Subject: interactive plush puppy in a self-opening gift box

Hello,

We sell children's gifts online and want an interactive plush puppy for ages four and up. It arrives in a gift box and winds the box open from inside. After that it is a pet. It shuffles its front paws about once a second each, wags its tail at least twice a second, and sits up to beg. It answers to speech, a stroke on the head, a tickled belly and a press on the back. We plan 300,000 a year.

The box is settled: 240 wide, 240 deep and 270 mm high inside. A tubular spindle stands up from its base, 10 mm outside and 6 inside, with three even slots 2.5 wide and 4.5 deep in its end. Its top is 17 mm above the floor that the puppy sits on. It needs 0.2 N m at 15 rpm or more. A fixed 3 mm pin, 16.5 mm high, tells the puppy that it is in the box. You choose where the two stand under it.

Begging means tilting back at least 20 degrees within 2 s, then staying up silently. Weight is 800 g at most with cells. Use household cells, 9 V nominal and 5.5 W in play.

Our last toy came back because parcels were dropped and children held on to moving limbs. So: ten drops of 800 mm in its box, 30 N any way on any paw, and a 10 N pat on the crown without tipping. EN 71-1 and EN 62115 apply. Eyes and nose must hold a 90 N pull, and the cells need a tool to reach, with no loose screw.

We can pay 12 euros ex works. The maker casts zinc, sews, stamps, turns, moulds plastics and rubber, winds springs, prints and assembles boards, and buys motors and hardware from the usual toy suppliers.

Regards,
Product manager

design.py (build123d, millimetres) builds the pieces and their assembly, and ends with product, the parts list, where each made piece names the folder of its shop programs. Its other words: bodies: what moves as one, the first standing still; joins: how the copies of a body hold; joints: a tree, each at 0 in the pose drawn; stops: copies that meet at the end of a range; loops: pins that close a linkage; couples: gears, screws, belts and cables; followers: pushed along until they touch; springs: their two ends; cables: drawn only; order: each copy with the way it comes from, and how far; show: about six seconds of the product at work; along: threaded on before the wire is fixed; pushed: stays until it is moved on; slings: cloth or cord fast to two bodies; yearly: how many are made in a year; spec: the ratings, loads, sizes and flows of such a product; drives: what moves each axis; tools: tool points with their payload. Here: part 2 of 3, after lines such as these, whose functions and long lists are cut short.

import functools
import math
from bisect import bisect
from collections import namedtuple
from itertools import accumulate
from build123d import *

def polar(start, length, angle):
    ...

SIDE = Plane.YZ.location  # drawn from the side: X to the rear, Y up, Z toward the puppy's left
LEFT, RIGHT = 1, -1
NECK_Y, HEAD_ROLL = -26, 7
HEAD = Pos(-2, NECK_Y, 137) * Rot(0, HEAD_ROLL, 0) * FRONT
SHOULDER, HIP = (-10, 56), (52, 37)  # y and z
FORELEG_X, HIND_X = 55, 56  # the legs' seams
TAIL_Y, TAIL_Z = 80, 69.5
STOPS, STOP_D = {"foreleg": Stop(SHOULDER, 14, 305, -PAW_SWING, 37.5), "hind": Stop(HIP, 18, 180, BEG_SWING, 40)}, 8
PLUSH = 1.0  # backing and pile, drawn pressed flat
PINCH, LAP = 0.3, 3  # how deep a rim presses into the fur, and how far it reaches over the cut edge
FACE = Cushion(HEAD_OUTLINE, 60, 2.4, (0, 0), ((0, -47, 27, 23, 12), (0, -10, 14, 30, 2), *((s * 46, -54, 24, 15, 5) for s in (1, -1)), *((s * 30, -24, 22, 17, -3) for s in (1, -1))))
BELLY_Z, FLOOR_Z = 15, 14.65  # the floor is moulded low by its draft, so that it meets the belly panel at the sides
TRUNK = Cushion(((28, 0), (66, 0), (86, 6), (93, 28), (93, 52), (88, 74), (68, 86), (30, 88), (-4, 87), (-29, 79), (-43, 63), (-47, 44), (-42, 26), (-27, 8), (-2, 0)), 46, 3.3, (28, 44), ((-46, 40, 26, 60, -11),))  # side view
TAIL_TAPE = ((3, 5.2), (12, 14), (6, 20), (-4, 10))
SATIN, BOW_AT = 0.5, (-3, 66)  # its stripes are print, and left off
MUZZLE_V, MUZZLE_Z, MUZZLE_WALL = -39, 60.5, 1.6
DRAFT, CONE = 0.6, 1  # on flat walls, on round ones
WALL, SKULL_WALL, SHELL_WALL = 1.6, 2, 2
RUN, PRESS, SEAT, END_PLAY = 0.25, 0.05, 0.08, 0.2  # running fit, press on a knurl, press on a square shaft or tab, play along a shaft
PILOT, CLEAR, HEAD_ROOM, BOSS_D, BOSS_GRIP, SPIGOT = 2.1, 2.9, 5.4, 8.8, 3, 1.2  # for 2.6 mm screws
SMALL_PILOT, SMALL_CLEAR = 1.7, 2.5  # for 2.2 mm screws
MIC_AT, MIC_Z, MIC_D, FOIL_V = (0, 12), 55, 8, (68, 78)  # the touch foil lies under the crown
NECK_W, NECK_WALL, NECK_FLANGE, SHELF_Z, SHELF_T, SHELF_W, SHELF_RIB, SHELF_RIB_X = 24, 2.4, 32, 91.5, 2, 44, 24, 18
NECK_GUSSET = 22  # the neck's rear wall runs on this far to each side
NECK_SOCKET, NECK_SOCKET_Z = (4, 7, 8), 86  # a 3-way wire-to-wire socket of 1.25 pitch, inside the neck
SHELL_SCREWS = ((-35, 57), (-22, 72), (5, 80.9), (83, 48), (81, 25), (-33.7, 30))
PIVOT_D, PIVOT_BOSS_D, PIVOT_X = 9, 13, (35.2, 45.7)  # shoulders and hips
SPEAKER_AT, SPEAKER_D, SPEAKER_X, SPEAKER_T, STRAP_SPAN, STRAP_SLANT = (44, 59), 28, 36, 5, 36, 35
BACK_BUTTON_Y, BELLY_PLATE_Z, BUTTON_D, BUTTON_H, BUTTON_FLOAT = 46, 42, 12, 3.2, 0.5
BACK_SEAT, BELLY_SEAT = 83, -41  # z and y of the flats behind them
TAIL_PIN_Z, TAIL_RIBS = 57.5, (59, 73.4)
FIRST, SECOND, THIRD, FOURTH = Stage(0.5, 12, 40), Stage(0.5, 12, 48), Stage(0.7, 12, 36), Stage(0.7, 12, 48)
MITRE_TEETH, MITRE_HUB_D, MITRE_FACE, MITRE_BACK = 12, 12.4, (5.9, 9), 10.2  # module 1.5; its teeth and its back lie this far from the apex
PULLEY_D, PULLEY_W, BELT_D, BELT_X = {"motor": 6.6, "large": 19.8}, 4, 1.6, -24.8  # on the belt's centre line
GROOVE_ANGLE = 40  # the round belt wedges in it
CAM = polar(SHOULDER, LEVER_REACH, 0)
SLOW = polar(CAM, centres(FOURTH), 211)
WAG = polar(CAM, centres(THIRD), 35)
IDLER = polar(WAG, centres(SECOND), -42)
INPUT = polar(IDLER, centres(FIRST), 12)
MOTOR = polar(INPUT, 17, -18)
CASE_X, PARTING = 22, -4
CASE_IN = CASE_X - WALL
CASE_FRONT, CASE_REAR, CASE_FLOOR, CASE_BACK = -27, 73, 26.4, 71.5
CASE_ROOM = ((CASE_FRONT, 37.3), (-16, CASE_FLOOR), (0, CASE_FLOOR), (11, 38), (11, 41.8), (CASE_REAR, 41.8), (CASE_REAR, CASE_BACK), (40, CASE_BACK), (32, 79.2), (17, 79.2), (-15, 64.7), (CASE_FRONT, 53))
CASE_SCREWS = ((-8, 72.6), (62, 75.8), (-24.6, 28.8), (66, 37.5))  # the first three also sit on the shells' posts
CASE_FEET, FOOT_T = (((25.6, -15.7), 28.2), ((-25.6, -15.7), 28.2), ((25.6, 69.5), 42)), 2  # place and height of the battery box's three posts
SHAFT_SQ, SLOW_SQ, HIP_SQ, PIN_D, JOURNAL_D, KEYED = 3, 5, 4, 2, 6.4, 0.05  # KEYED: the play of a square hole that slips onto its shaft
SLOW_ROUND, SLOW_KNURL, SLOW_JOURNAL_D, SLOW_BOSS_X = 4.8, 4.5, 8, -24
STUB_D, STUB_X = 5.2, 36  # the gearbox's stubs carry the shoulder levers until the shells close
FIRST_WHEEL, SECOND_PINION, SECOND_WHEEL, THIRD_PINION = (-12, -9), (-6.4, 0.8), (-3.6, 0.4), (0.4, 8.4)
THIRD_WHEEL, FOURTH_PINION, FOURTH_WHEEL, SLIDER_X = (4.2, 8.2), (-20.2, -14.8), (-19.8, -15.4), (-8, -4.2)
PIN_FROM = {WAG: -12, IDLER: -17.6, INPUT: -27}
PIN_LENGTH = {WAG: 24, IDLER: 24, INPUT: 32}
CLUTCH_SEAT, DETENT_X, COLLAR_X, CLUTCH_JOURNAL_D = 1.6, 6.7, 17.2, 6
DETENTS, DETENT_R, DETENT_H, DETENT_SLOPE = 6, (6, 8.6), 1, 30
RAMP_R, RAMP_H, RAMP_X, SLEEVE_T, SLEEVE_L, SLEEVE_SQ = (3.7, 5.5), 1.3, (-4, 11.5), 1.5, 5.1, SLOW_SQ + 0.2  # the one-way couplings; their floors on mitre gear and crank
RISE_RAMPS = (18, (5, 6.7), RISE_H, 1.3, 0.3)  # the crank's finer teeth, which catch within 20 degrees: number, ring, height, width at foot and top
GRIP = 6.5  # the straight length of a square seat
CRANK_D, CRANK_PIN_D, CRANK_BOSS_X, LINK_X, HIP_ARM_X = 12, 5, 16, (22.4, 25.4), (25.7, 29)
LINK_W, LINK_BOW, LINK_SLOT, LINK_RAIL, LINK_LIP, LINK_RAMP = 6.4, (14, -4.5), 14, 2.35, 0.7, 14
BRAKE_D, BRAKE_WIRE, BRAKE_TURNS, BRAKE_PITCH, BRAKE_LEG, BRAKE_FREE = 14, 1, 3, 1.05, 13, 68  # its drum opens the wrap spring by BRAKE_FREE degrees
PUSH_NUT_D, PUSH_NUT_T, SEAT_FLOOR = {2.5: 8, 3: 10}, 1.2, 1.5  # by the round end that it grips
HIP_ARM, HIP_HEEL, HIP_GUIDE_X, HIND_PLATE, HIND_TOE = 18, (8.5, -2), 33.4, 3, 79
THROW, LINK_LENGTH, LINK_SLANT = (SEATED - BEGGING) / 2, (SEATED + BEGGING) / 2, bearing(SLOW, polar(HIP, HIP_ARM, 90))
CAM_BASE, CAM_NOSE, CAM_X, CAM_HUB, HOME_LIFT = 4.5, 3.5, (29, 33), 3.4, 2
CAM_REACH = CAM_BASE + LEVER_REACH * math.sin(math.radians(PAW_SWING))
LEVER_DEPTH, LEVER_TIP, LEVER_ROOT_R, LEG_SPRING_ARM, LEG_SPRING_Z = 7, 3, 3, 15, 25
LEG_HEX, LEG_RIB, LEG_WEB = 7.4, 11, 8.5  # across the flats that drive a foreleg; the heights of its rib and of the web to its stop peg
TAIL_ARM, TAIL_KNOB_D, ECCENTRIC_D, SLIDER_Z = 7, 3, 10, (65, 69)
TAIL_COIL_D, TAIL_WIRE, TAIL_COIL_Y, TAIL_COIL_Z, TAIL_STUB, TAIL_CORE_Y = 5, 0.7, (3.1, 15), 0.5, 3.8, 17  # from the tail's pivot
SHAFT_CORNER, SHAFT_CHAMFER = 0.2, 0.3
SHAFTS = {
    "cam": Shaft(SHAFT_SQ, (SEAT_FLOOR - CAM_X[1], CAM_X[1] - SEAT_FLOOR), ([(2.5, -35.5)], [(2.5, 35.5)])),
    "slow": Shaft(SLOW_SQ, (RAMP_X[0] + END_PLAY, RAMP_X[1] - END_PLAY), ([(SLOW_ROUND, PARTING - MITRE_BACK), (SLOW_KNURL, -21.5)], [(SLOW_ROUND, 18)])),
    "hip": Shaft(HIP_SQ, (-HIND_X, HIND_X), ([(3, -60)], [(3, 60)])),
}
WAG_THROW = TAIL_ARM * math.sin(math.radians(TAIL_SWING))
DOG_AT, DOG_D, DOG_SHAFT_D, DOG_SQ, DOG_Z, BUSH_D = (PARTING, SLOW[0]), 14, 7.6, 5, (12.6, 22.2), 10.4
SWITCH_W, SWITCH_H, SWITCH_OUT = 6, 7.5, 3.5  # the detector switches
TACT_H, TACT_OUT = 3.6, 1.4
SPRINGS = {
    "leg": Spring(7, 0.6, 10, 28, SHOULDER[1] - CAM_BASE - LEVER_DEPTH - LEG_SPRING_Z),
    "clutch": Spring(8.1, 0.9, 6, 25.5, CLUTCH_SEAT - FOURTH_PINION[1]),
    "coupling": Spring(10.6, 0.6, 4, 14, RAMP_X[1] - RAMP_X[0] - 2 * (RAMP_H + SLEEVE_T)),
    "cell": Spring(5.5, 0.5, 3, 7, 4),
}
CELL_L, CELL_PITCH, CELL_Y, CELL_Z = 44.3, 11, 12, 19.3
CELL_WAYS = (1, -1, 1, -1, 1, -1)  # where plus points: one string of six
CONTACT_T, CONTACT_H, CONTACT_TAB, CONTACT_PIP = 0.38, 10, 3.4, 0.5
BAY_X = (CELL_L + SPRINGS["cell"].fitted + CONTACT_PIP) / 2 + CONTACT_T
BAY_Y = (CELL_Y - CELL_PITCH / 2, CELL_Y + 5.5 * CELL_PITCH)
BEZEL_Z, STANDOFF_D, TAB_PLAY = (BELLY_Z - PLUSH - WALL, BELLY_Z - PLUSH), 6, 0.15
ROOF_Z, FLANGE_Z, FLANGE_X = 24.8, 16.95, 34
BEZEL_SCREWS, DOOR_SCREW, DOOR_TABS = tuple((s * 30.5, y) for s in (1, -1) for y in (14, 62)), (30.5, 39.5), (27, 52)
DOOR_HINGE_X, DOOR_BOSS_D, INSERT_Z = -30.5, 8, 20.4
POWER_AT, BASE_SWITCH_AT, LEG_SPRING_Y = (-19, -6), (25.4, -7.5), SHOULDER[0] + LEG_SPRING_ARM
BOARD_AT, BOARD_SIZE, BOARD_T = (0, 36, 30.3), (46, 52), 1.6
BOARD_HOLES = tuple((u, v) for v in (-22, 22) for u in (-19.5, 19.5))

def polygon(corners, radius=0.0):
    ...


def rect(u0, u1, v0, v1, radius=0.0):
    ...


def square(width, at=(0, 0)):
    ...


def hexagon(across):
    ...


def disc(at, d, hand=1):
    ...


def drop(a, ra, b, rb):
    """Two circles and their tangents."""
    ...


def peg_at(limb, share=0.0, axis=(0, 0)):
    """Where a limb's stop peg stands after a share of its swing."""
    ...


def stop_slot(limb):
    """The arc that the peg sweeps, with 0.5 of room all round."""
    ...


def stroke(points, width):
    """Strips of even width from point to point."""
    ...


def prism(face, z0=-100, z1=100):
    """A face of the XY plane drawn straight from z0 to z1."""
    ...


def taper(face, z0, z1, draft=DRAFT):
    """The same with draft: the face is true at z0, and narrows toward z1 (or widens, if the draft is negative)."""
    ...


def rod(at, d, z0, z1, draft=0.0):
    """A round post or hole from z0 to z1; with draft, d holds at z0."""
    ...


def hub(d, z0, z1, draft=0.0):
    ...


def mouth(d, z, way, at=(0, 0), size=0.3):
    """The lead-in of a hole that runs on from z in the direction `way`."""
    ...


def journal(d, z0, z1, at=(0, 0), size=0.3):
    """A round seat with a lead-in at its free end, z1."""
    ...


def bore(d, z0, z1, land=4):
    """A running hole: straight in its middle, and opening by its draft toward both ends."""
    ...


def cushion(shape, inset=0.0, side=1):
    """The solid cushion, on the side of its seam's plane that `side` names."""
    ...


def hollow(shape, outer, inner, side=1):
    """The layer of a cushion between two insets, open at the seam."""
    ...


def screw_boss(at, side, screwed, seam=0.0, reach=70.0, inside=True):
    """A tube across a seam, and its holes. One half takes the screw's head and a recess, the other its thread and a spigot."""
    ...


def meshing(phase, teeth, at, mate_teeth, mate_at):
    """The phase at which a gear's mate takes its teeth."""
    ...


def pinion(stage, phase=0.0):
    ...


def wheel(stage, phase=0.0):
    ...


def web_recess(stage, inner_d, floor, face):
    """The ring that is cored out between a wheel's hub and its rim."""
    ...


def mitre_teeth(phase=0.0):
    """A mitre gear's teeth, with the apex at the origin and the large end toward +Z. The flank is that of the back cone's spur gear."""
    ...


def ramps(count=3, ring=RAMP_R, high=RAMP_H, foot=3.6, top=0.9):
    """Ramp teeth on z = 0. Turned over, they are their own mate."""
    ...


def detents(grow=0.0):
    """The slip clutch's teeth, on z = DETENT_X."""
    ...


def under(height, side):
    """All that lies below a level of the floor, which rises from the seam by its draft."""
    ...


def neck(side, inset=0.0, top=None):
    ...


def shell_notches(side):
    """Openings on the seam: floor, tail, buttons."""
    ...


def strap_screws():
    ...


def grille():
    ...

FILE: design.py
def make_shell(side):
    """Half of the body. All that is inside is laid into the right half, which carries the speaker and the neck's socket; the left half is its lid."""
    x, mid = lambda v: side * v, cushion(TRUNK, PLUSH + SHELL_WALL / 2, side)
    bosses = [screw_boss(at, side, side == RIGHT, reach=46) for at in SHELL_SCREWS]
    with BuildPart() as inner:
        add([under(BELLY_Z + WALL, side) - under(BELLY_Z - 1, side), *(tubes[0] for tubes, _ in bosses), *(rod(at, PIVOT_BOSS_D, x(start), x(46), -CONE) for at, start in ((SHOULDER, PIVOT_X[0]), (HIP, HIP_GUIDE_X)))])
        for at in CASE_SCREWS[:3]:  # posts that carry the gearbox
            add([rod(at, 7.6, x(CASE_X), x(46), -CONE), journal(5.5, x(CASE_X), x(CASE_X - 2), at)])
        add([taper(rect(TAIL_Y - 3, 100, TAIL_RIBS[0] - 2.6, TAIL_RIBS[0]), 0, x(46), -DRAFT), taper(rect(TAIL_Y - 3, 100, TAIL_RIBS[1], 90), 0, x(46), -DRAFT)])
        add([taper(rect(BACK_BUTTON_Y - 8.5, BACK_BUTTON_Y + 8.5, BACK_SEAT, 95), 0, x(46), -DRAFT), taper(rect(-55, BELLY_SEAT, BELLY_PLATE_Z - 8.5, BELLY_PLATE_Z + 8.5), 0, x(46), -DRAFT)])
        if side == RIGHT:
            add([rod(SPEAKER_AT, SPEAKER_D + 2.8, x(SPEAKER_X - 2), x(46), -CONE), *(rod(at, 5, x(SPEAKER_X - SPEAKER_T), x(46), -CONE) for at in strap_screws())])
            add([rod(SPEAKER_AT, SPEAKER_D + 0.2, x(30), x(SPEAKER_X)), rod(SPEAKER_AT, SPEAKER_D - 2, x(SPEAKER_X), x(50), CONE)], mode=Mode.SUBTRACT)
        add(mid, mode=Mode.INTERSECT)
    with BuildPart() as post:
        add([neck(side), *(rod(at, PIVOT_BOSS_D - 0.6, x(PIVOT_X[1]), x(36), -CONE) for at in (SHOULDER, HIP))])
        add([taper(rect(NECK_Y - NECK_FLANGE / 2, NECK_Y + NECK_FLANGE / 2, z, z + 1.8), 0, x(NECK_FLANGE / 2)) for z in (SHELF_Z - 3.05, SHELF_Z + 1.25)])
        add(taper(rect(NECK_Y + NECK_W / 2 - 2.5, NECK_Y + NECK_W / 2 - 0.3, 60, SHELF_Z - 2.6), 0, x(NECK_GUSSET)))
        add(mid, mode=Mode.SUBTRACT)
    with BuildPart() as shell:
        add(hollow(TRUNK, PLUSH, PLUSH + SHELL_WALL, side))
        add([*inner.solids(), *post.solids(), *(spigot for tubes, _ in bosses for spigot in tubes[1:])])
        add([under(FLOOR_Z, side), neck(side, NECK_WALL, 110) - prism(rect(-60, 20, 0, 65)) - rod(SHELL_SCREWS[1], BOSS_D + 0.4, -50, 50), *shell_notches(side)], mode=Mode.SUBTRACT)
        add([hole for _, holes in bosses for hole in holes], mode=Mode.SUBTRACT)
        add([rod(at, 3.2, x(CASE_X - 2), x(50), -CONE) for at in CASE_SCREWS[:3]], mode=Mode.SUBTRACT)
        for at, way in ((SHOULDER, 1), (HIP, -1)):  # each bore follows its journal's draft, and is entered at its wide end
            wide, narrow = map(x, PIVOT_X[::way])
            add([rod(at, PIVOT_D + RUN, wide, narrow + x(way > 0), CONE), mouth(PIVOT_D + RUN, wide, x(way), at)], mode=Mode.SUBTRACT)
        add([rod(HIP, 6, x(HIP_GUIDE_X), x(PIVOT_X[0])), mouth(6, x(HIP_GUIDE_X), side, HIP, 1)], mode=Mode.SUBTRACT)  # guides the bare hip shaft
        add([prism(stop_slot(limb), x(stop.tip - 3), x(50)) for limb, stop in STOPS.items()], mode=Mode.SUBTRACT)
        add(Solid.make_cylinder(1.25, 18.2, Plane((TAIL_Y, TAIL_PIN_Z - 0.1, 0), x_dir=(0, 0, -side), z_dir=(0, 1, 0))), mode=Mode.SUBTRACT)
        if side == RIGHT:
            add([rod(at, 2, x(SPEAKER_X), x(50)) for at in grille()] + [rod(at, SMALL_PILOT, x(30), x(SPEAKER_X + 1)) for at in strap_screws()], mode=Mode.SUBTRACT)
            wall, w = NECK_WALL - NECK_W / 2, NECK_SOCKET[1] / 2 + 0.1
            cradle = rect(NECK_Y - w - SHELL_WALL, NECK_Y + w + SHELL_WALL, NECK_SOCKET_Z - SHELL_WALL, NECK_SOCKET_Z + 6) - rect(NECK_Y - w, NECK_Y + w, NECK_SOCKET_Z, 110) - rect(NECK_Y - 2.2, NECK_Y + 2.2, 60, 110)
            add([prism(face, wall - 0.5, wall + 2.8) for face in cradle.faces()])
    return shell.part


def make_speaker_strap():
    ends = [(s * STRAP_SPAN / 2, 0) for s in (1, -1)]
    with BuildPart() as strap:
        with BuildSketch():
            SlotCenterToCenter(STRAP_SPAN, 6)
            with Locations(*ends):
                Circle(SMALL_CLEAR / 2, mode=Mode.SUBTRACT)
        extrude(amount=-1.8)
    return strap.part


def make_button(stem):
    """Its flange lies on z = 0, and its stem reaches down to the tact switch."""
    with BuildPart() as button:
        add([hub(BUTTON_D + 3, -1.4, 0), journal(BUTTON_D, 0, BUTTON_H, size=0.8), hub(3.6, -1.4, -stem, 1)])
        add(hub(BUTTON_D - 3.2, 0, BUTTON_H), mode=Mode.SUBTRACT)
        add(journal(3, 0, BUTTON_H))
    return button.part


# ================================================================ Gearbox
WAG_PHASE = meshing(0, THIRD.wheel, CAM, THIRD.pinion, WAG)
IDLER_PHASE = meshing(0, SECOND.wheel, WAG, SECOND.pinion, IDLER)
INPUT_PHASE = meshing(0, FIRST.wheel, IDLER, FIRST.pinion, INPUT)
SLOW_PHASE = meshing(0, FOURTH.pinion, CAM, FOURTH.wheel, SLOW)
HOME_SWITCH = (CAM[0] + CAM_HUB + SWITCH_OUT + 0.2, CAM[1])  # the face from which each plunger stands out
BEG_SWITCH = (HIP[0] + HIP_HEEL[0], HIP[1] + HIP_HEEL[1] + 2.3 + SWITCH_OUT)
BRAKE_R, BRAKE_X = (BRAKE_D + BRAKE_WIRE) / 2, CRANK_BOSS_X - END_PLAY - BRAKE_WIRE / 2  # the wire's middle, where its leg leaves the drum
BRAKE_ANCHOR = (SLOW[0] - BRAKE_LEG + 2, SLOW[1] - BRAKE_R)
# Leads are glued into clips on the walls, clear of the cams and the link: place, direction and number of wires
WIRE_CLIPS = {RIGHT: (((31, 51), 90, 4),), LEFT: (((29, 66), 90, 3), ((8, 71.5), 24, 3))}
POST_TIPS = {WAG: (SLIDER_X[0] - END_PLAY, THIRD_PINION[1] + END_PLAY), IDLER: (FIRST_WHEEL[0] - END_PLAY, SECOND_PINION[1] + END_PLAY), INPUT: (FIRST_WHEEL[0] - 0.5 - END_PLAY, 0)}


def motor_can(grow=0.0):
    """A 130 motor: 20 round, with flats 15 apart."""
    return (disc((0, 0), 20 + 2 * grow) & rect(-7.5 - grow, 7.5 + grow, -15, 15)).face()


def case_notches(side):
    """Openings on the gearbox's seam: for the drum dog's bush, and for the slider or the motor's leads."""
    bush = Solid.make_cylinder(BUSH_D / 2, 8, Plane((SLOW[0], CASE_FLOOR - 6, PARTING), x_dir=(0, 0, -side), z_dir=(0, 1, 0)))
    if side == RIGHT:
        return [bush, taper(rect(41, CASE_REAR + 4, SLIDER_Z[0] - 0.1, SLIDER_Z[1] + 0.1), SLIDER_X[0] - END_PLAY, PARTING + 1, -DRAFT)]
    return [bush, taper(rect(CASE_REAR - 1, CASE_REAR + 4, 45, 49), PARTING - 1, 11)]


def switch_pocket(at, way, side):
    """Three low walls on the outside of the case, round a detector switch; its tags pass between them."""
    w = SWITCH_W / 2 + 0.1
    walls = [rect(-SWITCH_H - 1.2, -SWITCH_H, -w, w), rect(2.5 - SWITCH_H, -0.5, w, w + 1.2), rect(2.5 - SWITCH_H, -0.5, -w - 1.2, -w)]
    return [Pos(*at) * Rot(0, 0, way) * prism(wall, side * (CASE_X - 1), side * (CASE_X + 2.8)) for wall in walls]


def wire_clip(at, way, wires, side):
    """Two ribs on the outside of the case, with room between them for wires side by side."""
    w = 0.45 * wires + 0.3
    return [Pos(*at) * Rot(0, 0, way) * prism(rect(-3, 3, s * w, s * (w + 1.2)), side * CASE_X, side * (CASE_X + 2.8)) for s in (1, -1)]


def case_foot(at, z):
    """A lug with an open slot, for a screw into the battery box."""
    side = math.copysign(1, at[0])
    slot = drop(at, CLEAR / 2, (at[0] + side * 5, at[1]), CLEAR / 2 + 0.1)
    return taper(rect(at[1] - 3.6, at[1] + 3.6, z - 0.04, z + FOOT_T + 0.04), side * (CASE_X - 0.2), at[0] + side * 2.8) - SIDE.inverse() * prism(slot)


def make_case(side):
    """Half of the greased gearbox; camshaft and slow shaft run in its walls, at 67 and 17 rpm. The right half carries the motor and the screws' heads."""
    x, room = lambda v: side * v, polygon(CASE_ROOM, 2.2)
    ears = [screw_boss(at, side, side == RIGHT, PARTING, abs(x(CASE_X) - PARTING), inside=False) for at in CASE_SCREWS]
    with BuildPart() as case:
        add(taper(Face(room.outer_wire().offset_2d(WALL)), PARTING, x(CASE_X)))
        add([tube for tubes, _ in ears for tube in tubes])
        add(taper(rect(SLOW[0] - 7, SLOW[0] + 7, DOG_Z[1] + END_PLAY, CASE_FLOOR), PARTING, PARTING + x(7)))
        if side == RIGHT:  # a rib that backs the power switch against a finger's push
            add(taper(rect(POWER_AT[1] - 1, POWER_AT[1] + 1, FLANGE_Z + WALL + 4.9, CASE_FLOOR), PARTING, -CASE_X + 1))
        else:  # ribs that locate the two tact switches
            for s in (1, -1):
                add(taper(rect(BACK_BUTTON_Y + s * 3.1, BACK_BUTTON_Y + s * 4.5, CASE_BACK, CASE_BACK + 4), PARTING, 3))
                add(taper(rect(CASE_FRONT - 4, CASE_FRONT, BELLY_PLATE_Z + s * 3.1, BELLY_PLATE_Z + s * 4.5), PARTING, 3))
        add(taper(room, PARTING, x(CASE_IN)), mode=Mode.SUBTRACT)
        add(taper(rect(44, 45.4, SLIDER_Z[0] - 1.6, CASE_BACK + 0.5), PARTING, x(CASE_IN), -DRAFT))  # the slider's guide
        add([rod(at, 5.4, tips[side > 0], x(CASE_IN), -CONE) for at, tips in POST_TIPS.items()])
        if side == RIGHT:
            add(Pos(*MOTOR) * prism(motor_can(1.5), -CASE_IN, -CASE_IN + 2.8))
            add([Pos(*MOTOR) * prism(motor_can(0.1), -CASE_IN, -CASE_IN + 3), rod(MOTOR, 6.2, -CASE_X, -CASE_IN)], mode=Mode.SUBTRACT)
            add([*switch_pocket(HOME_SWITCH, 180, side), rod(SLOW, SLOW_JOURNAL_D + 3, -CASE_X, SLOW_BOSS_X)])
            slow_bearing = (SLOW_JOURNAL_D, -CASE_IN, SLOW_BOSS_X, 0)
        else:
            add([rod(MOTOR, 13, 25 - CASE_IN + 0.1, CASE_IN, -CONE), *switch_pocket(BEG_SWITCH, -90, side), rod(SLOW, CRANK_D + 3.4, CRANK_BOSS_X, CASE_IN, -CONE)])
            add(rod(MOTOR, 10.2, 0, CASE_IN, CONE), mode=Mode.SUBTRACT)
            for way, play in ((90, 0), (-90, 0.2)):  # the brake spring's leg lies between two posts
                post = polar(BRAKE_ANCHOR, 1.5 + BRAKE_WIRE / 2 + play, way)
                add([rod(post, 3, BRAKE_X - 1, CASE_IN, -DRAFT), rod(post, 3, BRAKE_X - 1, BRAKE_X - 2, 40)])
            slow_bearing = (CRANK_D + 2 * (CASE_X - CRANK_BOSS_X) * math.tan(math.radians(DRAFT)), CRANK_BOSS_X, CASE_X, DRAFT)  # the running fit holds at its narrow end
        for at, (d, inner, outer, draft) in ((CAM, (JOURNAL_D, x(CASE_IN), x(CASE_X), 0)), (SLOW, slow_bearing)):
            add([rod(at, d + RUN, inner, outer, draft), mouth(d + RUN, inner, side, at)], mode=Mode.SUBTRACT)
        add([case_foot(at, z) for at, z in CASE_FEET if x(at[0]) > 0])
        add([rib for clip in WIRE_CLIPS[side] for rib in wire_clip(*clip, side)])
        add([rod(SHOULDER, STUB_D, x(CASE_X), x(STUB_X - 0.6), CONE), rod(SHOULDER, STUB_D - 0.5, x(STUB_X - 0.6), x(STUB_X), 45)])
        add(taper(rect(SHOULDER[0] - 0.8, SHOULDER[0] + 0.8, SHOULDER[1] + 1.5, SHOULDER[1] + 5.5), x(CASE_X), x(CAM_X[0] - END_PLAY)))  # the lever stops on it
        add(rod(SHOULDER, 2.4, x(CASE_IN), x(STUB_X - 2), CONE), mode=Mode.SUBTRACT)
        for at, tips in POST_TIPS.items():
            tip, d = tips[side > 0], PIN_D + 0.2 * (at is INPUT)
            end = PIN_FROM[at] + PIN_LENGTH[at] * (side > 0) + x(0.1 + 0.4 * (at is INPUT))
            add([rod(at, d, tip, end), mouth(d, tip, side, at)], mode=Mode.SUBTRACT)
            if x(end) < CASE_IN - 2:  # cored out from the outside
                add(rod(at, 2.8, end + x(1.4), x(CASE_X), -CONE), mode=Mode.SUBTRACT)
        add([*case_notches(side), *(hole for _, holes in ears for hole in holes)], mode=Mode.SUBTRACT)
    return case.part


def make_pulley(kind):
    pitch, lean = PULLEY_D[kind] / 2, math.radians(GROOVE_ANGLE / 2)
    flank = lambda out: (pitch + out, BELT_D / 2 / math.cos(lean) + out * math.tan(lean))
    with BuildPart() as pulley:
        with BuildSketch(Plane.XZ):
            rim = [flank(-1.1), flank(1), (pitch + 1, PULLEY_W / 2), (2.6, PULLEY_W / 2), (2.6, 2.6), (1.3, 2.6), ((PIN_D - PRESS) / 2, 2.3)]
            Polygon(*rim, *((r, -z) for r, z in rim[::-1]), align=None)
        revolve(axis=Axis.Z)
        if kind == "large":
            add([hub(2 * pitch - 5.2, s * 0.8, s * PULLEY_W / 2).cut(hub(5.2, -3, 3)) for s in (1, -1)], mode=Mode.SUBTRACT)
    return pulley.part


def make_first_pinion():
    with BuildPart() as gear:
        extrude(Pos(0, 0, FIRST_WHEEL[0] - 0.5) * pinion(FIRST, INPUT_PHASE), FIRST_WHEEL[1] - FIRST_WHEEL[0] + 1.5)
        add([hub(PIN_D - PRESS, -20, 0), mouth(PIN_D - PRESS, FIRST_WHEEL[0] - 0.5, 1)], mode=Mode.SUBTRACT)
    return gear.part


def make_idler_gear():
    with BuildPart() as gear:
        add(prism(wheel(FIRST), *FIRST_WHEEL))
        add(web_recess(FIRST, 6, FIRST_WHEEL[0] + 1.2, FIRST_WHEEL[0]), mode=Mode.SUBTRACT)
        add([hub(8, FIRST_WHEEL[1], SECOND_PINION[0], 3), prism(pinion(SECOND, IDLER_PHASE), *SECOND_PINION)])
        add(bore(PIN_D + 0.2, FIRST_WHEEL[0], SECOND_PINION[1]), mode=Mode.SUBTRACT)
    return gear.part


def make_wag_gear():
    """The second stage's wheel, with the third's pinion and the tail's eccentric."""
    with BuildPart() as gear:
        add(prism(wheel(SECOND), *SECOND_WHEEL))
        add(web_recess(SECOND, 10.4, SECOND_WHEEL[1] - 2, SECOND_WHEEL[1]), mode=Mode.SUBTRACT)
        add([prism(pinion(THIRD, WAG_PHASE), *THIRD_PINION), rod((0, WAG_THROW), ECCENTRIC_D, SECOND_WHEEL[0], SLIDER_X[0], CONE)])
        add([*bore(PIN_D + 0.2, SLIDER_X[0], THIRD_PINION[1]), rod((0, 4.4), 3.6, SLIDER_X[0], SECOND_WHEEL[0], CONE)], mode=Mode.SUBTRACT)
    return gear.part


def square_bore(width, z0, z1):
    """A square hole that is entered at z0, and narrows to its size for the last few millimetres."""
    way, lead = math.copysign(1, z1 - z0), max(abs(z1 - z0) - GRIP, 0)
    entry = [taper(square(width), z0 + way * lead, z0, -CONE)] if lead > 0.5 else []
    return [prism(square(width), z0, z1), *entry, taper(square(width + 0.8), z0, z0 + way * 0.4, 45)]


def make_cam_gear():
    """Runs free on the detent sleeve, and itself backs off against the spring: no square that carries torque has to slide.
    With 30 N on the detents it lets go at 0.15 to 0.25 N m, for a friction of 0.05 to 0.2."""
    with BuildPart() as gear:
        add(prism(wheel(THIRD), *THIRD_WHEEL))
        add(hub(2 * DETENT_R[1] + 1.8, THIRD_WHEEL[1], DETENT_X, 5), mode=Mode.SUBTRACT)
        add([hub(8.6, THIRD_WHEEL[0], CLUTCH_SEAT, CONE), *detents()])
        add(bore(CLUTCH_JOURNAL_D + 0.2, CLUTCH_SEAT, DETENT_X), mode=Mode.SUBTRACT)
    return gear.part


def make_detent_sleeve():
    """Keyed to the camshaft. Its journal carries the cam gear and pilots the spring."""
    back, nose = DETENT_X + 2.6, CLUTCH_SEAT - DETENT_H - 2
    with BuildPart() as sleeve:
        add([hub(2 * DETENT_R[1] + 0.4, DETENT_X, back), hub(7.6, back, COLLAR_X, CONE), hub(CLUTCH_JOURNAL_D, DETENT_X, CLUTCH_SEAT), hub(CLUTCH_JOURNAL_D, CLUTCH_SEAT, nose, 3)])
        add([*detents(0.4), *square_bore(SHAFT_SQ + KEYED, nose, COLLAR_X)], mode=Mode.SUBTRACT)
    return sleeve.part


def make_cam_pinion():
    z0, z1 = FOURTH_PINION
    with BuildPart() as gear:
        add([prism(pinion(FOURTH), z0, z1), journal(JOURNAL_D, z0, -CASE_X - END_PLAY), journal(6.2, z1, z1 + 2.5)])
        add(square_bore(SHAFT_SQ + KEYED, z1 + 2.5, -CASE_X - END_PLAY), mode=Mode.SUBTRACT)
    return gear.part


def make_collar():
    with BuildPart() as collar:
        add([hub(8.6, COLLAR_X, CASE_IN - END_PLAY), journal(JOURNAL_D, CASE_IN - END_PLAY, CASE_X + END_PLAY)])
        add(square_bore(SHAFT_SQ + KEYED, COLLAR_X, CASE_X + END_PLAY), mode=Mode.SUBTRACT)
    return collar.part


def make_slow_gear():
    """Pressed on the shaft's knurl, down to the floor of its bore. Its nose takes the mitre gear's thrust."""
    z0, z1 = FOURTH_WHEEL
    nose, floor = (end for _, end in SHAFTS["slow"].ends[0])
    with BuildPart() as gear:
        add(prism(wheel(FOURTH, SLOW_PHASE), z0, z1))
        add(web_recess(FOURTH, 9, z0 + 2, z1), mode=Mode.SUBTRACT)
        add([hub(SLOW_JOURNAL_D + 2.4, z0, -CASE_IN + END_PLAY), journal(SLOW_JOURNAL_D, z0, SLOW_BOSS_X), hub(9, z1, nose, CONE)])
        add([hub(SLOW_KNURL - SEAT, nose, floor), mouth(SLOW_KNURL - SEAT, nose, -1)], mode=Mode.SUBTRACT)
    return gear.part


def make_ramp_sleeve(count=3, ring=RAMP_R, high=RAMP_H, *widths):
    """Slides on the slow shaft's square, with 30 MPa on its flanks when the clutch slips. Its teeth end at z = RAMP_H; lower ones stand on a thicker flange."""
    coil, floor = SPRINGS["coupling"], RAMP_H - high
    with BuildPart() as sleeve:
        add([hub(2 * ring[1], -SLEEVE_T, floor), journal(coil.outer - 2 * coil.wire - 0.2, -SLEEVE_T, -SLEEVE_L, size=0.2), *(Pos(0, 0, floor) * tooth for tooth in ramps(count, ring, high, *widths))])
        add([prism(rect(*[s * SLEEVE_SQ / 2 for s in (-1, 1)] * 2, 0.2), -SLEEVE_L, floor), mouth(SLEEVE_SQ, floor, -1)], mode=Mode.SUBTRACT)
    return sleeve.part


def make_mitre_gear():
    """Runs on a turned journal. Its hub reaches over the drum pinion to the coupling, so that teeth and spring both press it onto the slow gear."""
    end = PARTING - RAMP_X[0]
    with BuildPart() as gear:
        add([mitre_teeth(), hub(MITRE_HUB_D, MITRE_FACE[1], MITRE_BACK), hub(2 * RAMP_R[1] + 0.1, MITRE_FACE[1], end, DRAFT), *(Pos(0, 0, end) * Rot(180, 0, 0) * tooth for tooth in ramps())])
        add(bore(SLOW_ROUND + 0.2, end, MITRE_BACK, GRIP), mode=Mode.SUBTRACT)
    return gear.part


def make_drum_pinion():
    """From the mitres' apex, +Z runs down its shaft to the square that the dog sits on."""
    end = SLOW[1] - DOG_Z[1]
    with BuildPart() as gear:
        add([mitre_teeth(180 / MITRE_TEETH), hub(MITRE_HUB_D, MITRE_FACE[1], MITRE_BACK), hub(DOG_SHAFT_D, MITRE_BACK, end, CONE), taper(square(DOG_SQ), end, end + 2.9)])
        add([hub(SMALL_PILOT, end - 4, end + 3), hub(3.6, end - 4, 0, -CONE)], mode=Mode.SUBTRACT)
    return gear.part


def make_dog_bush():
    top = SLOW[1] - MITRE_BACK - END_PLAY / 2
    with BuildPart() as bush:
        add([hub(BUSH_D + 3, CASE_FLOOR, CASE_FLOOR + WALL), journal(BUSH_D, CASE_FLOOR, DOG_Z[1] + END_PLAY), hub(BUSH_D + 0.6, CASE_FLOOR + WALL, top, CONE)])
        add([hub(DOG_SHAFT_D + RUN, top, DOG_Z[1], CONE), mouth(DOG_SHAFT_D + RUN, top, -1)], mode=Mode.SUBTRACT)
    return bush.part


def make_drum_dog():
    """A cup with three drive ribs, which the box's drum enters from below."""
    z0, z1 = DOG_Z
    with BuildPart() as dog:
        add(hub(DOG_D, z1, z0, CONE))
        add(hub(DOG_D - 3.2, z0, z1 - 4.4, CONE), mode=Mode.SUBTRACT)
        add([Rot(0, 0, a) * taper(rect(3.2, 6, -0.9, 0.9), z1 - 4.4, z0 + 1) for a in (0, 120, 240)])
        add([*square_bore(DOG_SQ + 0.1, z1, z1 - 2.9), hub(SMALL_CLEAR, z0, z1)], mode=Mode.SUBTRACT)
    return dog.part


def make_rise_crank():
    """Runs in the case's boss and carries the slow shaft's journal. Its drum takes the brake spring; the washer seats on its pin, clear of the link."""
    pin, shoulder = polar((0, 0), THROW, LINK_SLANT), CRANK_BOSS_X - END_PLAY
    with BuildPart() as crank:
        add([journal(BRAKE_D, shoulder, RAMP_X[1]), journal(CRANK_D, shoulder, LINK_X[0]), journal(CRANK_PIN_D, CASE_X, LINK_X[1] + END_PLAY, pin)])
        add([Pos(0, 0, RAMP_X[1]) * Rot(180, 0, 0) * tooth for tooth in ramps(*RISE_RAMPS)])
        add([hub(SLOW_ROUND + 0.2, RAMP_X[1], SHAFTS["slow"].ends[1][0][1] + 0.3), mouth(SLOW_ROUND + 0.2, RAMP_X[1], 1), rod(pin, SMALL_PILOT, 19, 30)], mode=Mode.SUBTRACT)
    return crank.part


def make_brake_spring():
    """A wrap spring, which the crank drags open. It holds 72 to 85 mN m, greased or dry, against the 59 of the body's weight, and locks the crank against running back.
    Its coils are drawn as a plain ring"""
    with BuildPart() as spring:
        add(hub(BRAKE_D + 2 * BRAKE_WIRE, BRAKE_WIRE / 2, -BRAKE_WIRE / 2 - BRAKE_TURNS * BRAKE_PITCH))
        with BuildSketch(Plane.YZ):
            with Locations((-BRAKE_R, 0)):
                Circle(BRAKE_WIRE / 2 - 0.01)
        extrude(amount=-BRAKE_LEG)
        add(hub(BRAKE_D, 1, -10), mode=Mode.SUBTRACT)
    return spring.part


def make_rise_link():
    """Bowed, to pass under the camshaft. Lips on two springy rails hold the hip lever's pin: from about 35 N, twice the body's pull,
    it snaps out either way into the slot, and the next stroke draws it back in over the ramps."""
    r = (CRANK_PIN_D + 0.2) / 2
    lip = math.sqrt(r**2 - (r - LINK_LIP) ** 2)
    with BuildPart() as link:
        with BuildSketch():
            add(stroke(((0, 0), LINK_BOW, (LINK_LENGTH - LINK_SLOT - 2, 0)), LINK_W))
            Circle(r + 1.9)
            Circle(r, mode=Mode.SUBTRACT)
            with Locations((LINK_LENGTH, 0)):
                SlotOverall(2 * (LINK_SLOT + LINK_RAIL), 2 * (r + LINK_RAIL))
                SlotOverall(2 * LINK_SLOT, 2 * r, mode=Mode.SUBTRACT)
            foot = lip + LINK_LIP / math.tan(math.radians(LINK_RAMP))
            add([polygon([(LINK_LENGTH + u, s * v) for u, v in ((-foot, r), (-lip, r - LINK_LIP), (lip, r - LINK_LIP), (foot, r))]) for s in (1, -1)])
            add(disc((LINK_LENGTH, 0), 2 * r + 0.02), mode=Mode.SUBTRACT)
        extrude(amount=LINK_X[1] - LINK_X[0])
    return link.part


def make_hip_lever():
    """Stands still with the hind legs. It slips onto the shaft with its pin in the link, and lies between gearbox and shell. Its heel works the begging switch."""
    z0, z1 = HIP_ARM_X
    inner, outer = LINK_X[0] + 0.6, HIP_GUIDE_X - END_PLAY
    with BuildPart() as lever:
        add([prism(drop((0, 0), 4.8, (0, HIP_ARM), 3.6), z0, z1), journal(CRANK_PIN_D, z0, LINK_X[0], (0, HIP_ARM))])
        add([prism(drop((0, 0), 2, HIP_HEEL, 2), z1, inner), hub(9.4, z1, outer, CONE), hub(9, z0, inner)])
        add([*square_bore(HIP_SQ + KEYED, inner, outer), rod((0, HIP_ARM), 1.8, LINK_X[0] + 1.4, z1)], mode=Mode.SUBTRACT)
    return lever.part


def make_paw_cam():
    """Its nose lifts a foreleg for half a turn; the lobe on its hub works the home switch. It is pressed down to the shaft's shoulder."""
    shaft = SHAFTS["cam"]
    with BuildPart() as cam:
        add(prism(drop((0, 0), CAM_BASE, (CAM_REACH - CAM_NOSE, 0), CAM_NOSE), *CAM_X))
        add(taper(drop((0, 0), CAM_HUB, (CAM_HUB + HOME_LIFT - 2, 0), 2), CASE_X + END_PLAY, CAM_X[0], -CONE))
        add([*square_bore(SHAFT_SQ - SEAT, CASE_X + END_PLAY, shaft.shoulders[1]), hub(shaft.ends[1][0][0] - PRESS, shaft.shoulders[1], CAM_X[1]), rod((8.6, 0), 4, CAM_X[0], CAM_X[1] - 1.4)], mode=Mode.SUBTRACT)
    return cam.part


def make_slider():
    """Its fork straddles the eccentric, and its notch takes the tail lever's knob."""
    jaw, top, knob = ECCENTRIC_D / 2 + 0.1, ECCENTRIC_D / 2 + WAG_THROW + 0.3, TAIL_Y - WAG[0]
    v0, v1 = (z - WAG[1] for z in SLIDER_Z)
    with BuildPart() as slider:
        with BuildSketch():
            add([rect(-jaw - 2.6, jaw + 2.6, -4, top + 2.6, 2.5), rect(jaw, knob, v0, v1), rect(knob - 2.8, knob + 3.3, v0 - 2, v1, 0.8)])
            add([rect(-jaw, jaw, -10, top, 2), rect(knob - TAIL_KNOB_D / 2 - 0.1, knob + TAIL_KNOB_D / 2 + 0.1, v0 + 0.4, 10)], mode=Mode.SUBTRACT)
        extrude(amount=SLIDER_X[1] - SLIDER_X[0])
    return slider.part


def make_shaft(kind):
    """Bright-drawn square bar with turned ends, whose shoulders stop what is pressed on. The slow shaft's knurl isn't drawn"""
    shaft = SHAFTS[kind]
    with BuildPart() as bar:
        with BuildSketch(Plane.XZ):
            Polygon(*shaft_end(kind, 0), *shaft_end(kind, 1)[::-1], align=None)
        revolve(axis=Axis.Z)
        with BuildSketch():
            RectangleRounded(shaft.width, shaft.width, SHAFT_CORNER)
        extrude(amount=100, both=True, mode=Mode.INTERSECT)
    return bar.part


def shaft_end(kind, end):
    """The turned profile (r, z) of one end, from its centre to the corners of the square."""
    shaft, way = SHAFTS[kind], 2 * end - 1
    steps, shoulder = shaft.ends[end][::-1], shaft.shoulders[end]
    (d, tip), corner = steps[0], shaft.width * 0.75
    points = [(0, tip), (d / 2 - SHAFT_CHAMFER, tip), (d / 2, tip - way * SHAFT_CHAMFER)]
    for (d, _), (wider, at) in zip(steps, steps[1:]):
        points += [(d / 2, at + way * (wider - d) / 2), (wider / 2, at)]
    face = shaft.width * 0.6
    return [*points, (steps[-1][0] / 2, shoulder), (face, shoulder), (corner, shoulder - way * (corner - face))]


def make_spring(kind):
    spring = SPRINGS[kind]
    with BuildPart() as coil:
        with BuildSketch():
            Circle(spring.outer / 2)
            Circle(spring.outer / 2 - spring.wire, mode=Mode.SUBTRACT)
        extrude(amount=spring.fitted)
    return coil.part

# ================================================================ Limbs
def make_shoulder_lever(side):
    x, low = lambda v: side * v, -CAM_BASE - LEVER_DEPTH
    end = PIVOT_X[1] + END_PLAY
    with BuildPart() as lever:
        with BuildSketch(Plane.XY.offset(x(CAM_X[0]))) as arm:
            Circle(6)
            add(polygon(((-3, -CAM_BASE), (2, low), (22, low), (32, -CAM_BASE - LEVER_TIP), (32, -CAM_BASE)), 0.8))
            fillet(arm.vertices().sort_by_distance((CAM_BASE, -CAM_BASE, 0))[0], LEVER_ROOT_R)  # where the cam's track meets the hub
            add(polygon(((LEG_SPRING_ARM - 1.9, low + 1), (LEG_SPRING_ARM - 1, low - 2.5), (LEG_SPRING_ARM + 1, low - 2.5), (LEG_SPRING_ARM + 1.9, low + 1))))  # enters the spring
        extrude(amount=x(CAM_X[1] - CAM_X[0]))
        add([hub(11.6, x(CAM_X[1]), x(PIVOT_X[0] - END_PLAY)), hub(PIVOT_D, x(PIVOT_X[0] - END_PLAY), x(end), CONE), taper(hexagon(LEG_HEX), x(end), x(end + 5))])
        add([hub(PILOT, x(end - 3), x(end + 5)), hub(5, x(end - 3), x(CAM_X[0]), -CONE)], mode=Mode.SUBTRACT)
    return lever.part


def sole_rib(u0, u1, v, depth):
    return taper(rect(u0, u1, v, v + 2), 0, depth)


def stop_peg(limb, side, seam_x):
    """The peg and its core."""
    at, tip = peg_at(limb), side * (STOPS[limb].tip - seam_x)
    return rod(at, STOP_D, tip, 0, -CONE), rod(at, 4.2, tip, -side * 3, CONE)


def make_foreleg_core(side):
    x, end = lambda v: side * v, PIVOT_X[1] + END_PLAY - FORELEG_X
    peg, peg_core = stop_peg("foreleg", side, FORELEG_X)
    with BuildPart() as core:
        with BuildSketch():
            add(stroke(((0, 0), (-31, -31), (-60, -44)), 13) + [polygon(((-31, -31), (-62, -44), (-62, -52), (-33, -52))), drop((0, 0), 6.4, peg_at("foreleg"), 5)])
            add(drop((-14, -14), 6, peg_at("foreleg"), 5))  # a gusset from the shank to the stop peg
        extrude(amount=1.2, both=True)
        add(taper(polygon(((-2.8, -4.3), (-30.4, -31.9), (-50, -40.7), (-50.8, -38.8), (-31.6, -30.1), (-4.3, -2.8))[::-1]), 0, x(LEG_RIB)))  # stiffens the leg sideways
        add(hub(12, 0, x(LEG_RIB), 2))  # ties the rib into the hub
        add(taper(drop((0, 0), 5.6, peg_at("foreleg"), STOP_D / 2 + 0.5), 0, x(-LEG_WEB), CONE))  # a hollow web keeps the peg from tilting
        add(rod(polar((0, 0), 8, STOPS["foreleg"].way), 3.4, x(-LEG_WEB), 0, CONE), mode=Mode.SUBTRACT)
        add([peg, hub(12.4, 0, x(end), CONE), sole_rib(-64, -32, -53, x(8)), sole_rib(-64, -38, -53, x(-20))])
        add([taper(hexagon(LEG_HEX + 0.05), x(end), x(end + 5)), taper(hexagon(LEG_HEX + 0.8), x(end), x(end + 0.4), 45), hub(CLEAR, x(end), 0), hub(6.4, x(end + 7), x(LEG_RIB), -2), peg_core], mode=Mode.SUBTRACT)
    return core.part


def make_hind_core(side):
    """Pressed down to the hip shaft's shoulder. Its sole reaches forward under the head."""
    x, end, shaft = lambda v: side * v, PIVOT_X[1] + END_PLAY - HIND_X, SHAFTS["hip"]
    peg, peg_core = stop_peg("hind", side, HIND_X)
    pad = prism(drop((0, 0), 6.4, peg_at("hind"), 5), 0, x(-3))  # ties the peg to the hub
    with BuildPart() as core:
        with BuildSketch():
            add([disc((2, 0), 44), polygon(((-19, 0), (-30, -16), (1 - HIND_TOE, -26), (1 - HIND_TOE, -34), (20, -34), (23, 0)))])
        extrude(amount=HIND_PLATE / 2, both=True)
        add([pad, peg, hub(12, 0, x(end), CONE), hub(PIVOT_D, x(end), x(PIVOT_X[0] + 0.5 - HIND_X), CONE), sole_rib(-HIND_TOE, 15, -35, x(7)), sole_rib(-HIND_TOE, 21, -35, x(-4))])
        add([*square_bore(HIP_SQ - SEAT, x(PIVOT_X[0] + 0.5 - HIND_X), x(shaft.shoulders[1] - HIND_X)), hub(shaft.ends[1][0][0] - PRESS, 0, x(HIND_PLATE)), peg_core], mode=Mode.SUBTRACT)
    return core.part


def coil_stub(start, way):
    """A peg along X, onto which the tail's spring is twisted."""
    return Rot(0, 90, 0) * journal(TAIL_COIL_D - 2 * TAIL_WIRE + SEAT, start - way * 2, start + way * TAIL_STUB, size=0.5)


def make_tail_lever():
    """About the pivot pin; z = 0 is the underside of its arm. It ends inside the rump, so a hand reaches it only through the spring."""
    low, high = TAIL_RIBS[0] + END_PLAY - TAIL_Z, TAIL_RIBS[1] - END_PLAY - TAIL_Z
    with BuildPart() as lever:
        with BuildSketch():
            add(drop((0, 0), 2.6, (-TAIL_ARM, 0), 2))
        extrude(amount=3)
        add([hub(6, TAIL_COIL_Z, low, CONE), hub(6, TAIL_COIL_Z, high, CONE), journal(TAIL_KNOB_D, 0, SLIDER_Z[0] + 0.8 - TAIL_Z, (-TAIL_ARM, 0))])
        add(Pos(0, 0, TAIL_COIL_Z) * Rot(0, 0, 90) * coil_stub(TAIL_COIL_Y[0], 1))
        add(bore(2.7, low, high), mode=Mode.SUBTRACT)
    return lever.part


def make_tail_spring():
    """Close-wound: stiff enough to wag the tail, it folds under a hand, and leaves the knob some 15 N at most. Its coils are drawn as a plain tube"""
    return make_ring(TAIL_COIL_D, TAIL_COIL_D - 2 * TAIL_WIRE, TAIL_COIL_Y[1] - TAIL_COIL_Y[0])


def make_tail_core():
    with BuildPart() as core:
        with BuildSketch():
            add([drop((TAIL_CORE_Y + 0.6, 3), 2.5, (TAIL_CORE_Y, 28), 2.2), rect(TAIL_COIL_Y[1], TAIL_CORE_Y + 3, TAIL_COIL_Z - 3, TAIL_COIL_Z + 4, 1)])
        extrude(amount=2, both=True)
        add(Pos(0, TAIL_COIL_Z) * coil_stub(TAIL_COIL_Y[1], -1))
    return core.part


def make_tail_tape():
    """Caught in the seams of rump and tail, over the pivot: it takes a pull on the tail."""
    with BuildPart() as tape:
        with BuildSketch():
            add(polygon(TAIL_TAPE, 0.5))
        extrude(amount=SATIN)
    return tape.part


# ================================================================ Battery box
def cell_y(k):
    return CELL_Y + CELL_PITCH * k


LINK_CONTACTS = ((1, 0.5), (1, 2.5), (1, 4.5), (-1, 1.5), (-1, 3.5))  # end of the bay, and place in the row
END_CONTACTS = ((-1, 0), (-1, 5))


def make_battery_box():
    top, roof = FLANGE_Z + WALL, ROOF_Z + WALL
    bay = rect(-BAY_X, BAY_X, *BAY_Y)
    with BuildPart() as box:
        add(taper(polygon(((-28, -19.2), (28, -19.2), (FLANGE_X - 3, -12), (FLANGE_X, -4), (FLANGE_X, 70), (26, 77), (-26, 77), (-FLANGE_X, 70), (-FLANGE_X, -4), (3 - FLANGE_X, -12)), 3), FLANGE_Z, top, 3))
        add([taper(rect(-BAY_X - 1.8, BAY_X + 1.8, BAY_Y[0] - 1.8, BAY_Y[1] + 1.8), FLANGE_Z, z) for z in (roof, BEZEL_Z[1])])
        add([rod(at, 5.6, top, top + 8, CONE) for at in BEZEL_SCREWS] + [rod(DOOR_SCREW, DOOR_BOSS_D, FLANGE_Z, z, CONE) for z in (INSERT_Z, BEZEL_Z[1])])
        for s in (LEFT, RIGHT):  # seats of the legs' springs
            seat = (s * sum(CAM_X) / 2, LEG_SPRING_Y)
            add([rod(seat, 7.2, LEG_SPRING_Z, FLANGE_Z, -CONE), journal(5.4, LEG_SPRING_Z, LEG_SPRING_Z + 2.8, seat, 0.8)])
            add(rod(seat, 3, LEG_SPRING_Z + 1, FLANGE_Z, -1), mode=Mode.SUBTRACT)
        add([rod(at, 5.4, z, top, -DRAFT) for at, z in CASE_FEET])
        add([rod((u + BOARD_AT[0], v + BOARD_AT[1]), 4.8, BOARD_AT[2], roof, -CONE) for u, v in BOARD_HOLES])
        for (u, v), w, length in ((POWER_AT, 5.5, 12), (BASE_SWITCH_AT, SWITCH_W, SWITCH_W)):  # the switches' pockets
            add(Pos(u, v) * prism(rect(-w / 2 - 1.2, w / 2 + 1.2, -length / 2 - 1.2, length / 2 + 1.2) - rect(-w / 2 - 0.1, w / 2 + 0.1, -length / 2 - 0.1, length / 2 + 0.1), top, top + 2.8))
        add(taper(bay, ROOF_Z, BEZEL_Z[1], -DRAFT), mode=Mode.SUBTRACT)
        for k in range(5):  # dividers, whose ends hold the contacts to the walls
            for s in (1, -1):
                add(Solid.extrude(Plane.YZ.offset(s * (BAY_X - 1)) * polygon(((cell_y(k + 0.5) - 2.4, ROOF_Z), (cell_y(k + 0.5) - 0.5, ROOF_Z - 2.6), (cell_y(k + 0.5) + 0.5, ROOF_Z - 2.6), (cell_y(k + 0.5) + 2.4, ROOF_Z))), (-s * 12, 0, 0)))
        for k, way in enumerate(CELL_WAYS):  # only a cell's plus nub reaches past this rib: one that is put in backward makes no contact
            add(taper(rect(way * (BAY_X - CONTACT_PIP - 1.05), way * (BAY_X + 1), cell_y(k) - 4.6, cell_y(k) - 3), ROOF_Z, CELL_Z - 2.5))
        add([prism(rect(s * (BAY_X - 0.4), s * BAY_X, cell_y(k) - (CONTACT_TAB - SEAT) / 2, cell_y(k) + (CONTACT_TAB - SEAT) / 2), ROOF_Z, roof) for s, k in (*LINK_CONTACTS, *END_CONTACTS)], mode=Mode.SUBTRACT)
        add([rod(at, PILOT + 0.1, FLANGE_Z, top + 6.8, 0.7) for at in BEZEL_SCREWS] + [rod((u + BOARD_AT[0], v + BOARD_AT[1]), SMALL_PILOT + 0.05, BOARD_AT[2], ROOF_Z, DRAFT) for u, v in BOARD_HOLES], mode=Mode.SUBTRACT)
        add([hole for at, z in CASE_FEET for hole in (rod(at, PILOT + 0.1, z, z - 9, DRAFT), mouth(PILOT + 0.1, z, -1, at))], mode=Mode.SUBTRACT)
        add([rod(DOG_AT, DOG_D + 1, FLANGE_Z, top), rod(BASE_SWITCH_AT, 3, FLANGE_Z, top), Pos(*POWER_AT) * prism(rect(-1.8, 1.8, -3.3, 3.3), FLANGE_Z, top)], mode=Mode.SUBTRACT)
        add([rod(DOOR_SCREW, 3.5, INSERT_Z, INSERT_Z - 4, DRAFT), rod(DOOR_SCREW, 2.8, BEZEL_Z[1], INSERT_Z), rod(DOOR_SCREW, 5, BEZEL_Z[1], BEZEL_Z[1] + 0.9)], mode=Mode.SUBTRACT)  # for an M2.5 insert and the screw's retainer
    return box.part


def door_outline(grow):
    with BuildSketch() as outline:
        add(rect(-BAY_X - 1.8 - grow, BAY_X + 1.8 + grow, BAY_Y[0] - 1.6 - grow, BAY_Y[1] + 1.6 + grow, 2))
        add([rect(DOOR_HINGE_X - grow, 0, y - 4 - grow, y + 4 + grow) for y in DOOR_TABS])
        add(drop((20, DOOR_SCREW[1]), 3.4 + grow, DOOR_SCREW, 3.4 + grow))
    return outline.sketch


def make_door():
    z0, z1 = BEZEL_Z
    with BuildPart() as door:
        add(prism(door_outline(0), z0, z1))
        for y in DOOR_TABS:
            add([prism(rect(DOOR_HINGE_X - hook, DOOR_HINGE_X + 1.6, y - 4, y + 4), z, z1 + TAB_PLAY + 1.4) for hook, z in ((0, z1), (1.6, z1 + TAB_PLAY))])
        add(rod(DOOR_SCREW, 2.7, z0, z1), mode=Mode.SUBTRACT)
    return door.part


def make_bezel():
    """The ring that traps the plush against the body's floor. Its standoffs bottom on the battery box, so the screws set the pinch and leave the door's tabs their play."""
    with BuildPart() as bezel:
        with BuildSketch(Plane.XY.offset(BEZEL_Z[0])):
            add(rect(-36.5, 36.5, -19.5, 79, 14))
            add([door_outline(0.3), disc(DOG_AT, DOG_D + 1), disc(BASE_SWITCH_AT, 5), Pos(*POWER_AT) * rect(-2.5, 2.5, -4.5, 4.5, 1)], mode=Mode.SUBTRACT)
        extrude(amount=WALL)
        add([rod(at, STANDOFF_D, BEZEL_Z[1], FLANGE_Z, CONE) for at in BEZEL_SCREWS])
        add([prism(drop((s * 35.6, -4), 0.5, (s * 35.6, 64), 0.5), BEZEL_Z[1], BEZEL_Z[1] + PINCH) for s in (1, -1)])
        add([rod(at, CLEAR, BEZEL_Z[0], FLANGE_Z) for at in BEZEL_SCREWS], mode=Mode.SUBTRACT)
    return bezel.part


def make_board():
    with BuildPart() as board:
        with BuildSketch():
            Rectangle(*BOARD_SIZE)
            with Locations(*BOARD_HOLES):
                Circle(1.35, mode=Mode.SUBTRACT)
        extrude(amount=BOARD_T)
    return board.part


# ================================================================ Bought parts
def make_screw(d, length, head_d, head_h):
    """A pan-head screw with a cross recess."""
    with BuildPart() as screw:
        with BuildSketch(Plane.XZ):
            tip = (0.1 * d, 0.8 * d) if d != 2.5 else (0.95, 0.3)
            Polygon((0, -length), (tip[0], -length), (d / 2, tip[1] - length), (d / 2, 0), (head_d / 2, 0), (head_d / 2, head_h * 0.58), (head_d / 3, head_h), (0, head_h), align=None)
        revolve(axis=Axis.Z)
        with Locations((0, 0, head_h)):
            Box(d, 0.5, head_h, mode=Mode.SUBTRACT)
            Box(0.5, d, head_h, mode=Mode.SUBTRACT)
    return screw.part


def make_ring(outer, bore, thick):
    with BuildPart() as ring:
        add(hub(outer, 0, thick))
        add(hub(bore, 0, thick), mode=Mode.SUBTRACT)
    return ring.part


def make_push_nut(d):
    """Its slanting teeth bite the shaft's end; they are drawn as a plain hole"""
    with BuildPart() as nut:
        add([hub(PUSH_NUT_D[d], 0, 0.3), hub(PUSH_NUT_D[d] - 1, 0.3, PUSH_NUT_T, 35)])
        add(hub(d - PRESS, 0, PUSH_NUT_T), mode=Mode.SUBTRACT)
    return nut.part


def make_contact(cells):
    """A plate for one cell or two, with a tab through the roof. A pip faces each cell: it meets the plus nub, or is the spring's rivet."""
    w, t, coil = (cells - 1) * CELL_PITCH / 2 + 2.8, CONTACT_TAB / 2, SPRINGS["cell"]
    with BuildPart() as plate:
        with BuildSketch():
            add(polygon(((-w, -CONTACT_H), (w, -CONTACT_H), (w, 0), (t, 0), (t, 5), (-t, 5), (-t, 0), (-w, 0)), 0.2))
            with Locations((0, 3.3)):
                Circle(0.6, mode=Mode.SUBTRACT)
        extrude(amount=CONTACT_T)
        with BuildSketch(Pos(0, CELL_Z - ROOF_Z, CONTACT_T)):
            with GridLocations(CELL_PITCH, 0, cells, 1):
                Circle(coil.outer / 2 - coil.wire)
        extrude(amount=CONTACT_PIP)
    return plate.part


def make_neck_socket():
    thick, wide, high = NECK_SOCKET
    with BuildPart() as socket:
        add(prism(rect(-thick / 2, thick / 2, -wide / 2, wide / 2), 0, high))
        add(prism(rect(0.6 - thick / 2, thick / 2 - 0.6, 0.7 - wide / 2, wide / 2 - 0.7), high - 3.5, high), mode=Mode.SUBTRACT)
    return socket.part


def make_neck_plug():
    thick, wide, high = NECK_SOCKET
    with BuildPart() as plug:
        add([prism(rect(0.59 - thick / 2, thick / 2 - 0.59, 0.69 - wide / 2, wide / 2 - 0.69), high - 3.5, high), prism(rect(-thick / 2, thick / 2, -wide / 2, wide / 2), high, high + 2)])
    return plug.part


def make_insert():
    with BuildPart() as insert:
        add(hub(3.5, -4, 0))
        add(hub(2.5, -4, 0), mode=Mode.SUBTRACT)
    return insert.part


def make_pin(d, length):
    with BuildPart() as pin:
        Cylinder(d / 2, length, align=(Align.CENTER, Align.CENTER, Align.MIN))
        chamfer(pin.edges().filter_by(GeomType.CIRCLE), d / 10)
    return pin.part


def make_cell():
    with BuildPart() as cell:
        add(hub(10.3, 0, 43.1))
        chamfer(cell.edges().filter_by(GeomType.CIRCLE), 0.4)
        add(hub(3.7, 43.1, CELL_L))
    return cell.part


def make_motor():
    with BuildPart() as can:
        add([prism(motor_can(), -25, 0), hub(10, -25, -27), hub(6, 0, 1.6), *(prism(rect(-1, 1, s * 8.2, s * 8.6), -25, -28) for s in (1, -1))])
        add([hub(PIN_D + 0.04, -26, 2), hub(13, -21, -3)], mode=Mode.SUBTRACT)
    return can.part


def make_rotor():
    with BuildPart() as rotor:
        add([hub(PIN_D, -25.9, 9.5), hub(12.4, -20.9, -3.1)])
    return rotor.part


def make_belt():
    """Stretched by an eighth, with 1.1 N in each strand. Wedged in its grooves it passes 6.8 mN m when new and 4.4 when aged; the clutch slips at 3.5 at most."""
    path = drop((0, 0), PULLEY_D["large"] / 2, (math.dist(INPUT, MOTOR), 0), PULLEY_D["motor"] / 2).outer_wire()
    with BuildPart() as belt:
        with BuildSketch(Plane(path @ 0, z_dir=path % 0)):
            Circle(BELT_D / 2)
        sweep(path=path)
    return belt.part


def make_switch_body(high, plunger_d, travel):
    """Its plunger stands out of z = 0, and its two tags out of one side."""
    with BuildPart() as body:
        add([prism(square(SWITCH_W), -high, 0), *(prism(rect(SWITCH_W / 2, SWITCH_W / 2 + 1.5, s * 1.2, s * 2), -high + 0.4, -high + 0.7) for s in (1, -1))])
        add([hub(plunger_d + 0.1, -0.6, 0), hub(plunger_d + 1.1, -1.4 - travel, -0.6)], mode=Mode.SUBTRACT)
    return body.part


def make_plunger(d, out):
    with BuildPart() as plunger:
        add([journal(d, -0.6, out, size=0.4), hub(d + 1, -1.4, -0.6)])
    return plunger.part


def make_slide_switch():
    with BuildPart() as body:
        add([prism(rect(-2.75, 2.75, -6, 6), 0, 5), *(prism(rect(-4.5, -2.75, y - 0.4, y + 0.4), 4, 4.4) for y in (-3, 0, 3))])
        add([prism(rect(-1.55, 1.55, -3, 3), 0, 0.6), prism(rect(-2.05, 2.05, -3, 3), 0.6, 2.7)], mode=Mode.SUBTRACT)
    return body.part


def make_slide_knob():
    with BuildPart() as knob:
        add([prism(square(3), -6.5, 0.65), prism(rect(-2, 2, -1.5, 1.5), 0.65, 2.65)])
    return knob.part


def make_speaker():
    with BuildPart() as speaker:
        with BuildSketch(Plane.XZ):
            r = SPEAKER_D / 2
            Polygon((0, -1), (r - 2.5, -0.5), (r - 2, 0), (r, 0), (r, -1.8), (r - 2, -1.8), (8.5, -3), (8, -SPEAKER_T), (0, -SPEAKER_T), align=None)
        revolve(axis=Axis.Z)
    return speaker.part


def make_microphone():
    with BuildPart() as mic:
        add(journal(MIC_D, -4, 0))
        add(hub(4, -0.6, 0), mode=Mode.SUBTRACT)
    return mic.part


def make_foil():
    with BuildPart() as foil:
        add(hollow(FACE, PLUSH + SKULL_WALL + 0.02, PLUSH + SKULL_WALL + 0.12))
        add(prism(rect(-20, 20, *FOIL_V)), mode=Mode.INTERSECT)
    return foil.part


# ================================================================ Assembly
def about(axis, z=0.0, turn=0.0):
    """The place of a piece that is drawn from the side, round an axis of the mechanism."""
    return SIDE * Pos(*axis, z) * Rot(0, 0, turn)


def pointing(at, way):
    """The place whose +Z is `way`."""
    return Plane(at, z_dir=way).location


def switch_at(at, way, tags):
    return Plane(at, x_dir=tags, z_dir=way).location


def point(axis, x=0.0):
    return [x, round(axis[0], 3), round(axis[1], 3)]


SIDES = {LEFT: "Left", RIGHT: "Right"}
OVER = Rot(180, 0, 0)
FORE = {s: about(SHOULDER, s * FORELEG_X) for s in SIDES}
HIND = {s: about(HIP, s * HIND_X) for s in SIDES}
TAIL_AT = about((TAIL_Y, TAIL_Z))
MUZZLE_PLACE = HEAD * Pos(0, MUZZLE_V, MUZZLE_Z)
CRANK_PIN, LEVER_PIN = polar(SLOW, THROW, LINK_SLANT), polar(HIP, HIP_ARM, 90)
SWITCH_X, LEVER_X = CASE_X + SWITCH_W / 2, sum(CAM_X) / 2
BACK_TACT, BELLY_TACT = CASE_BACK + WALL + TACT_H, CASE_FRONT - WALL - TACT_H
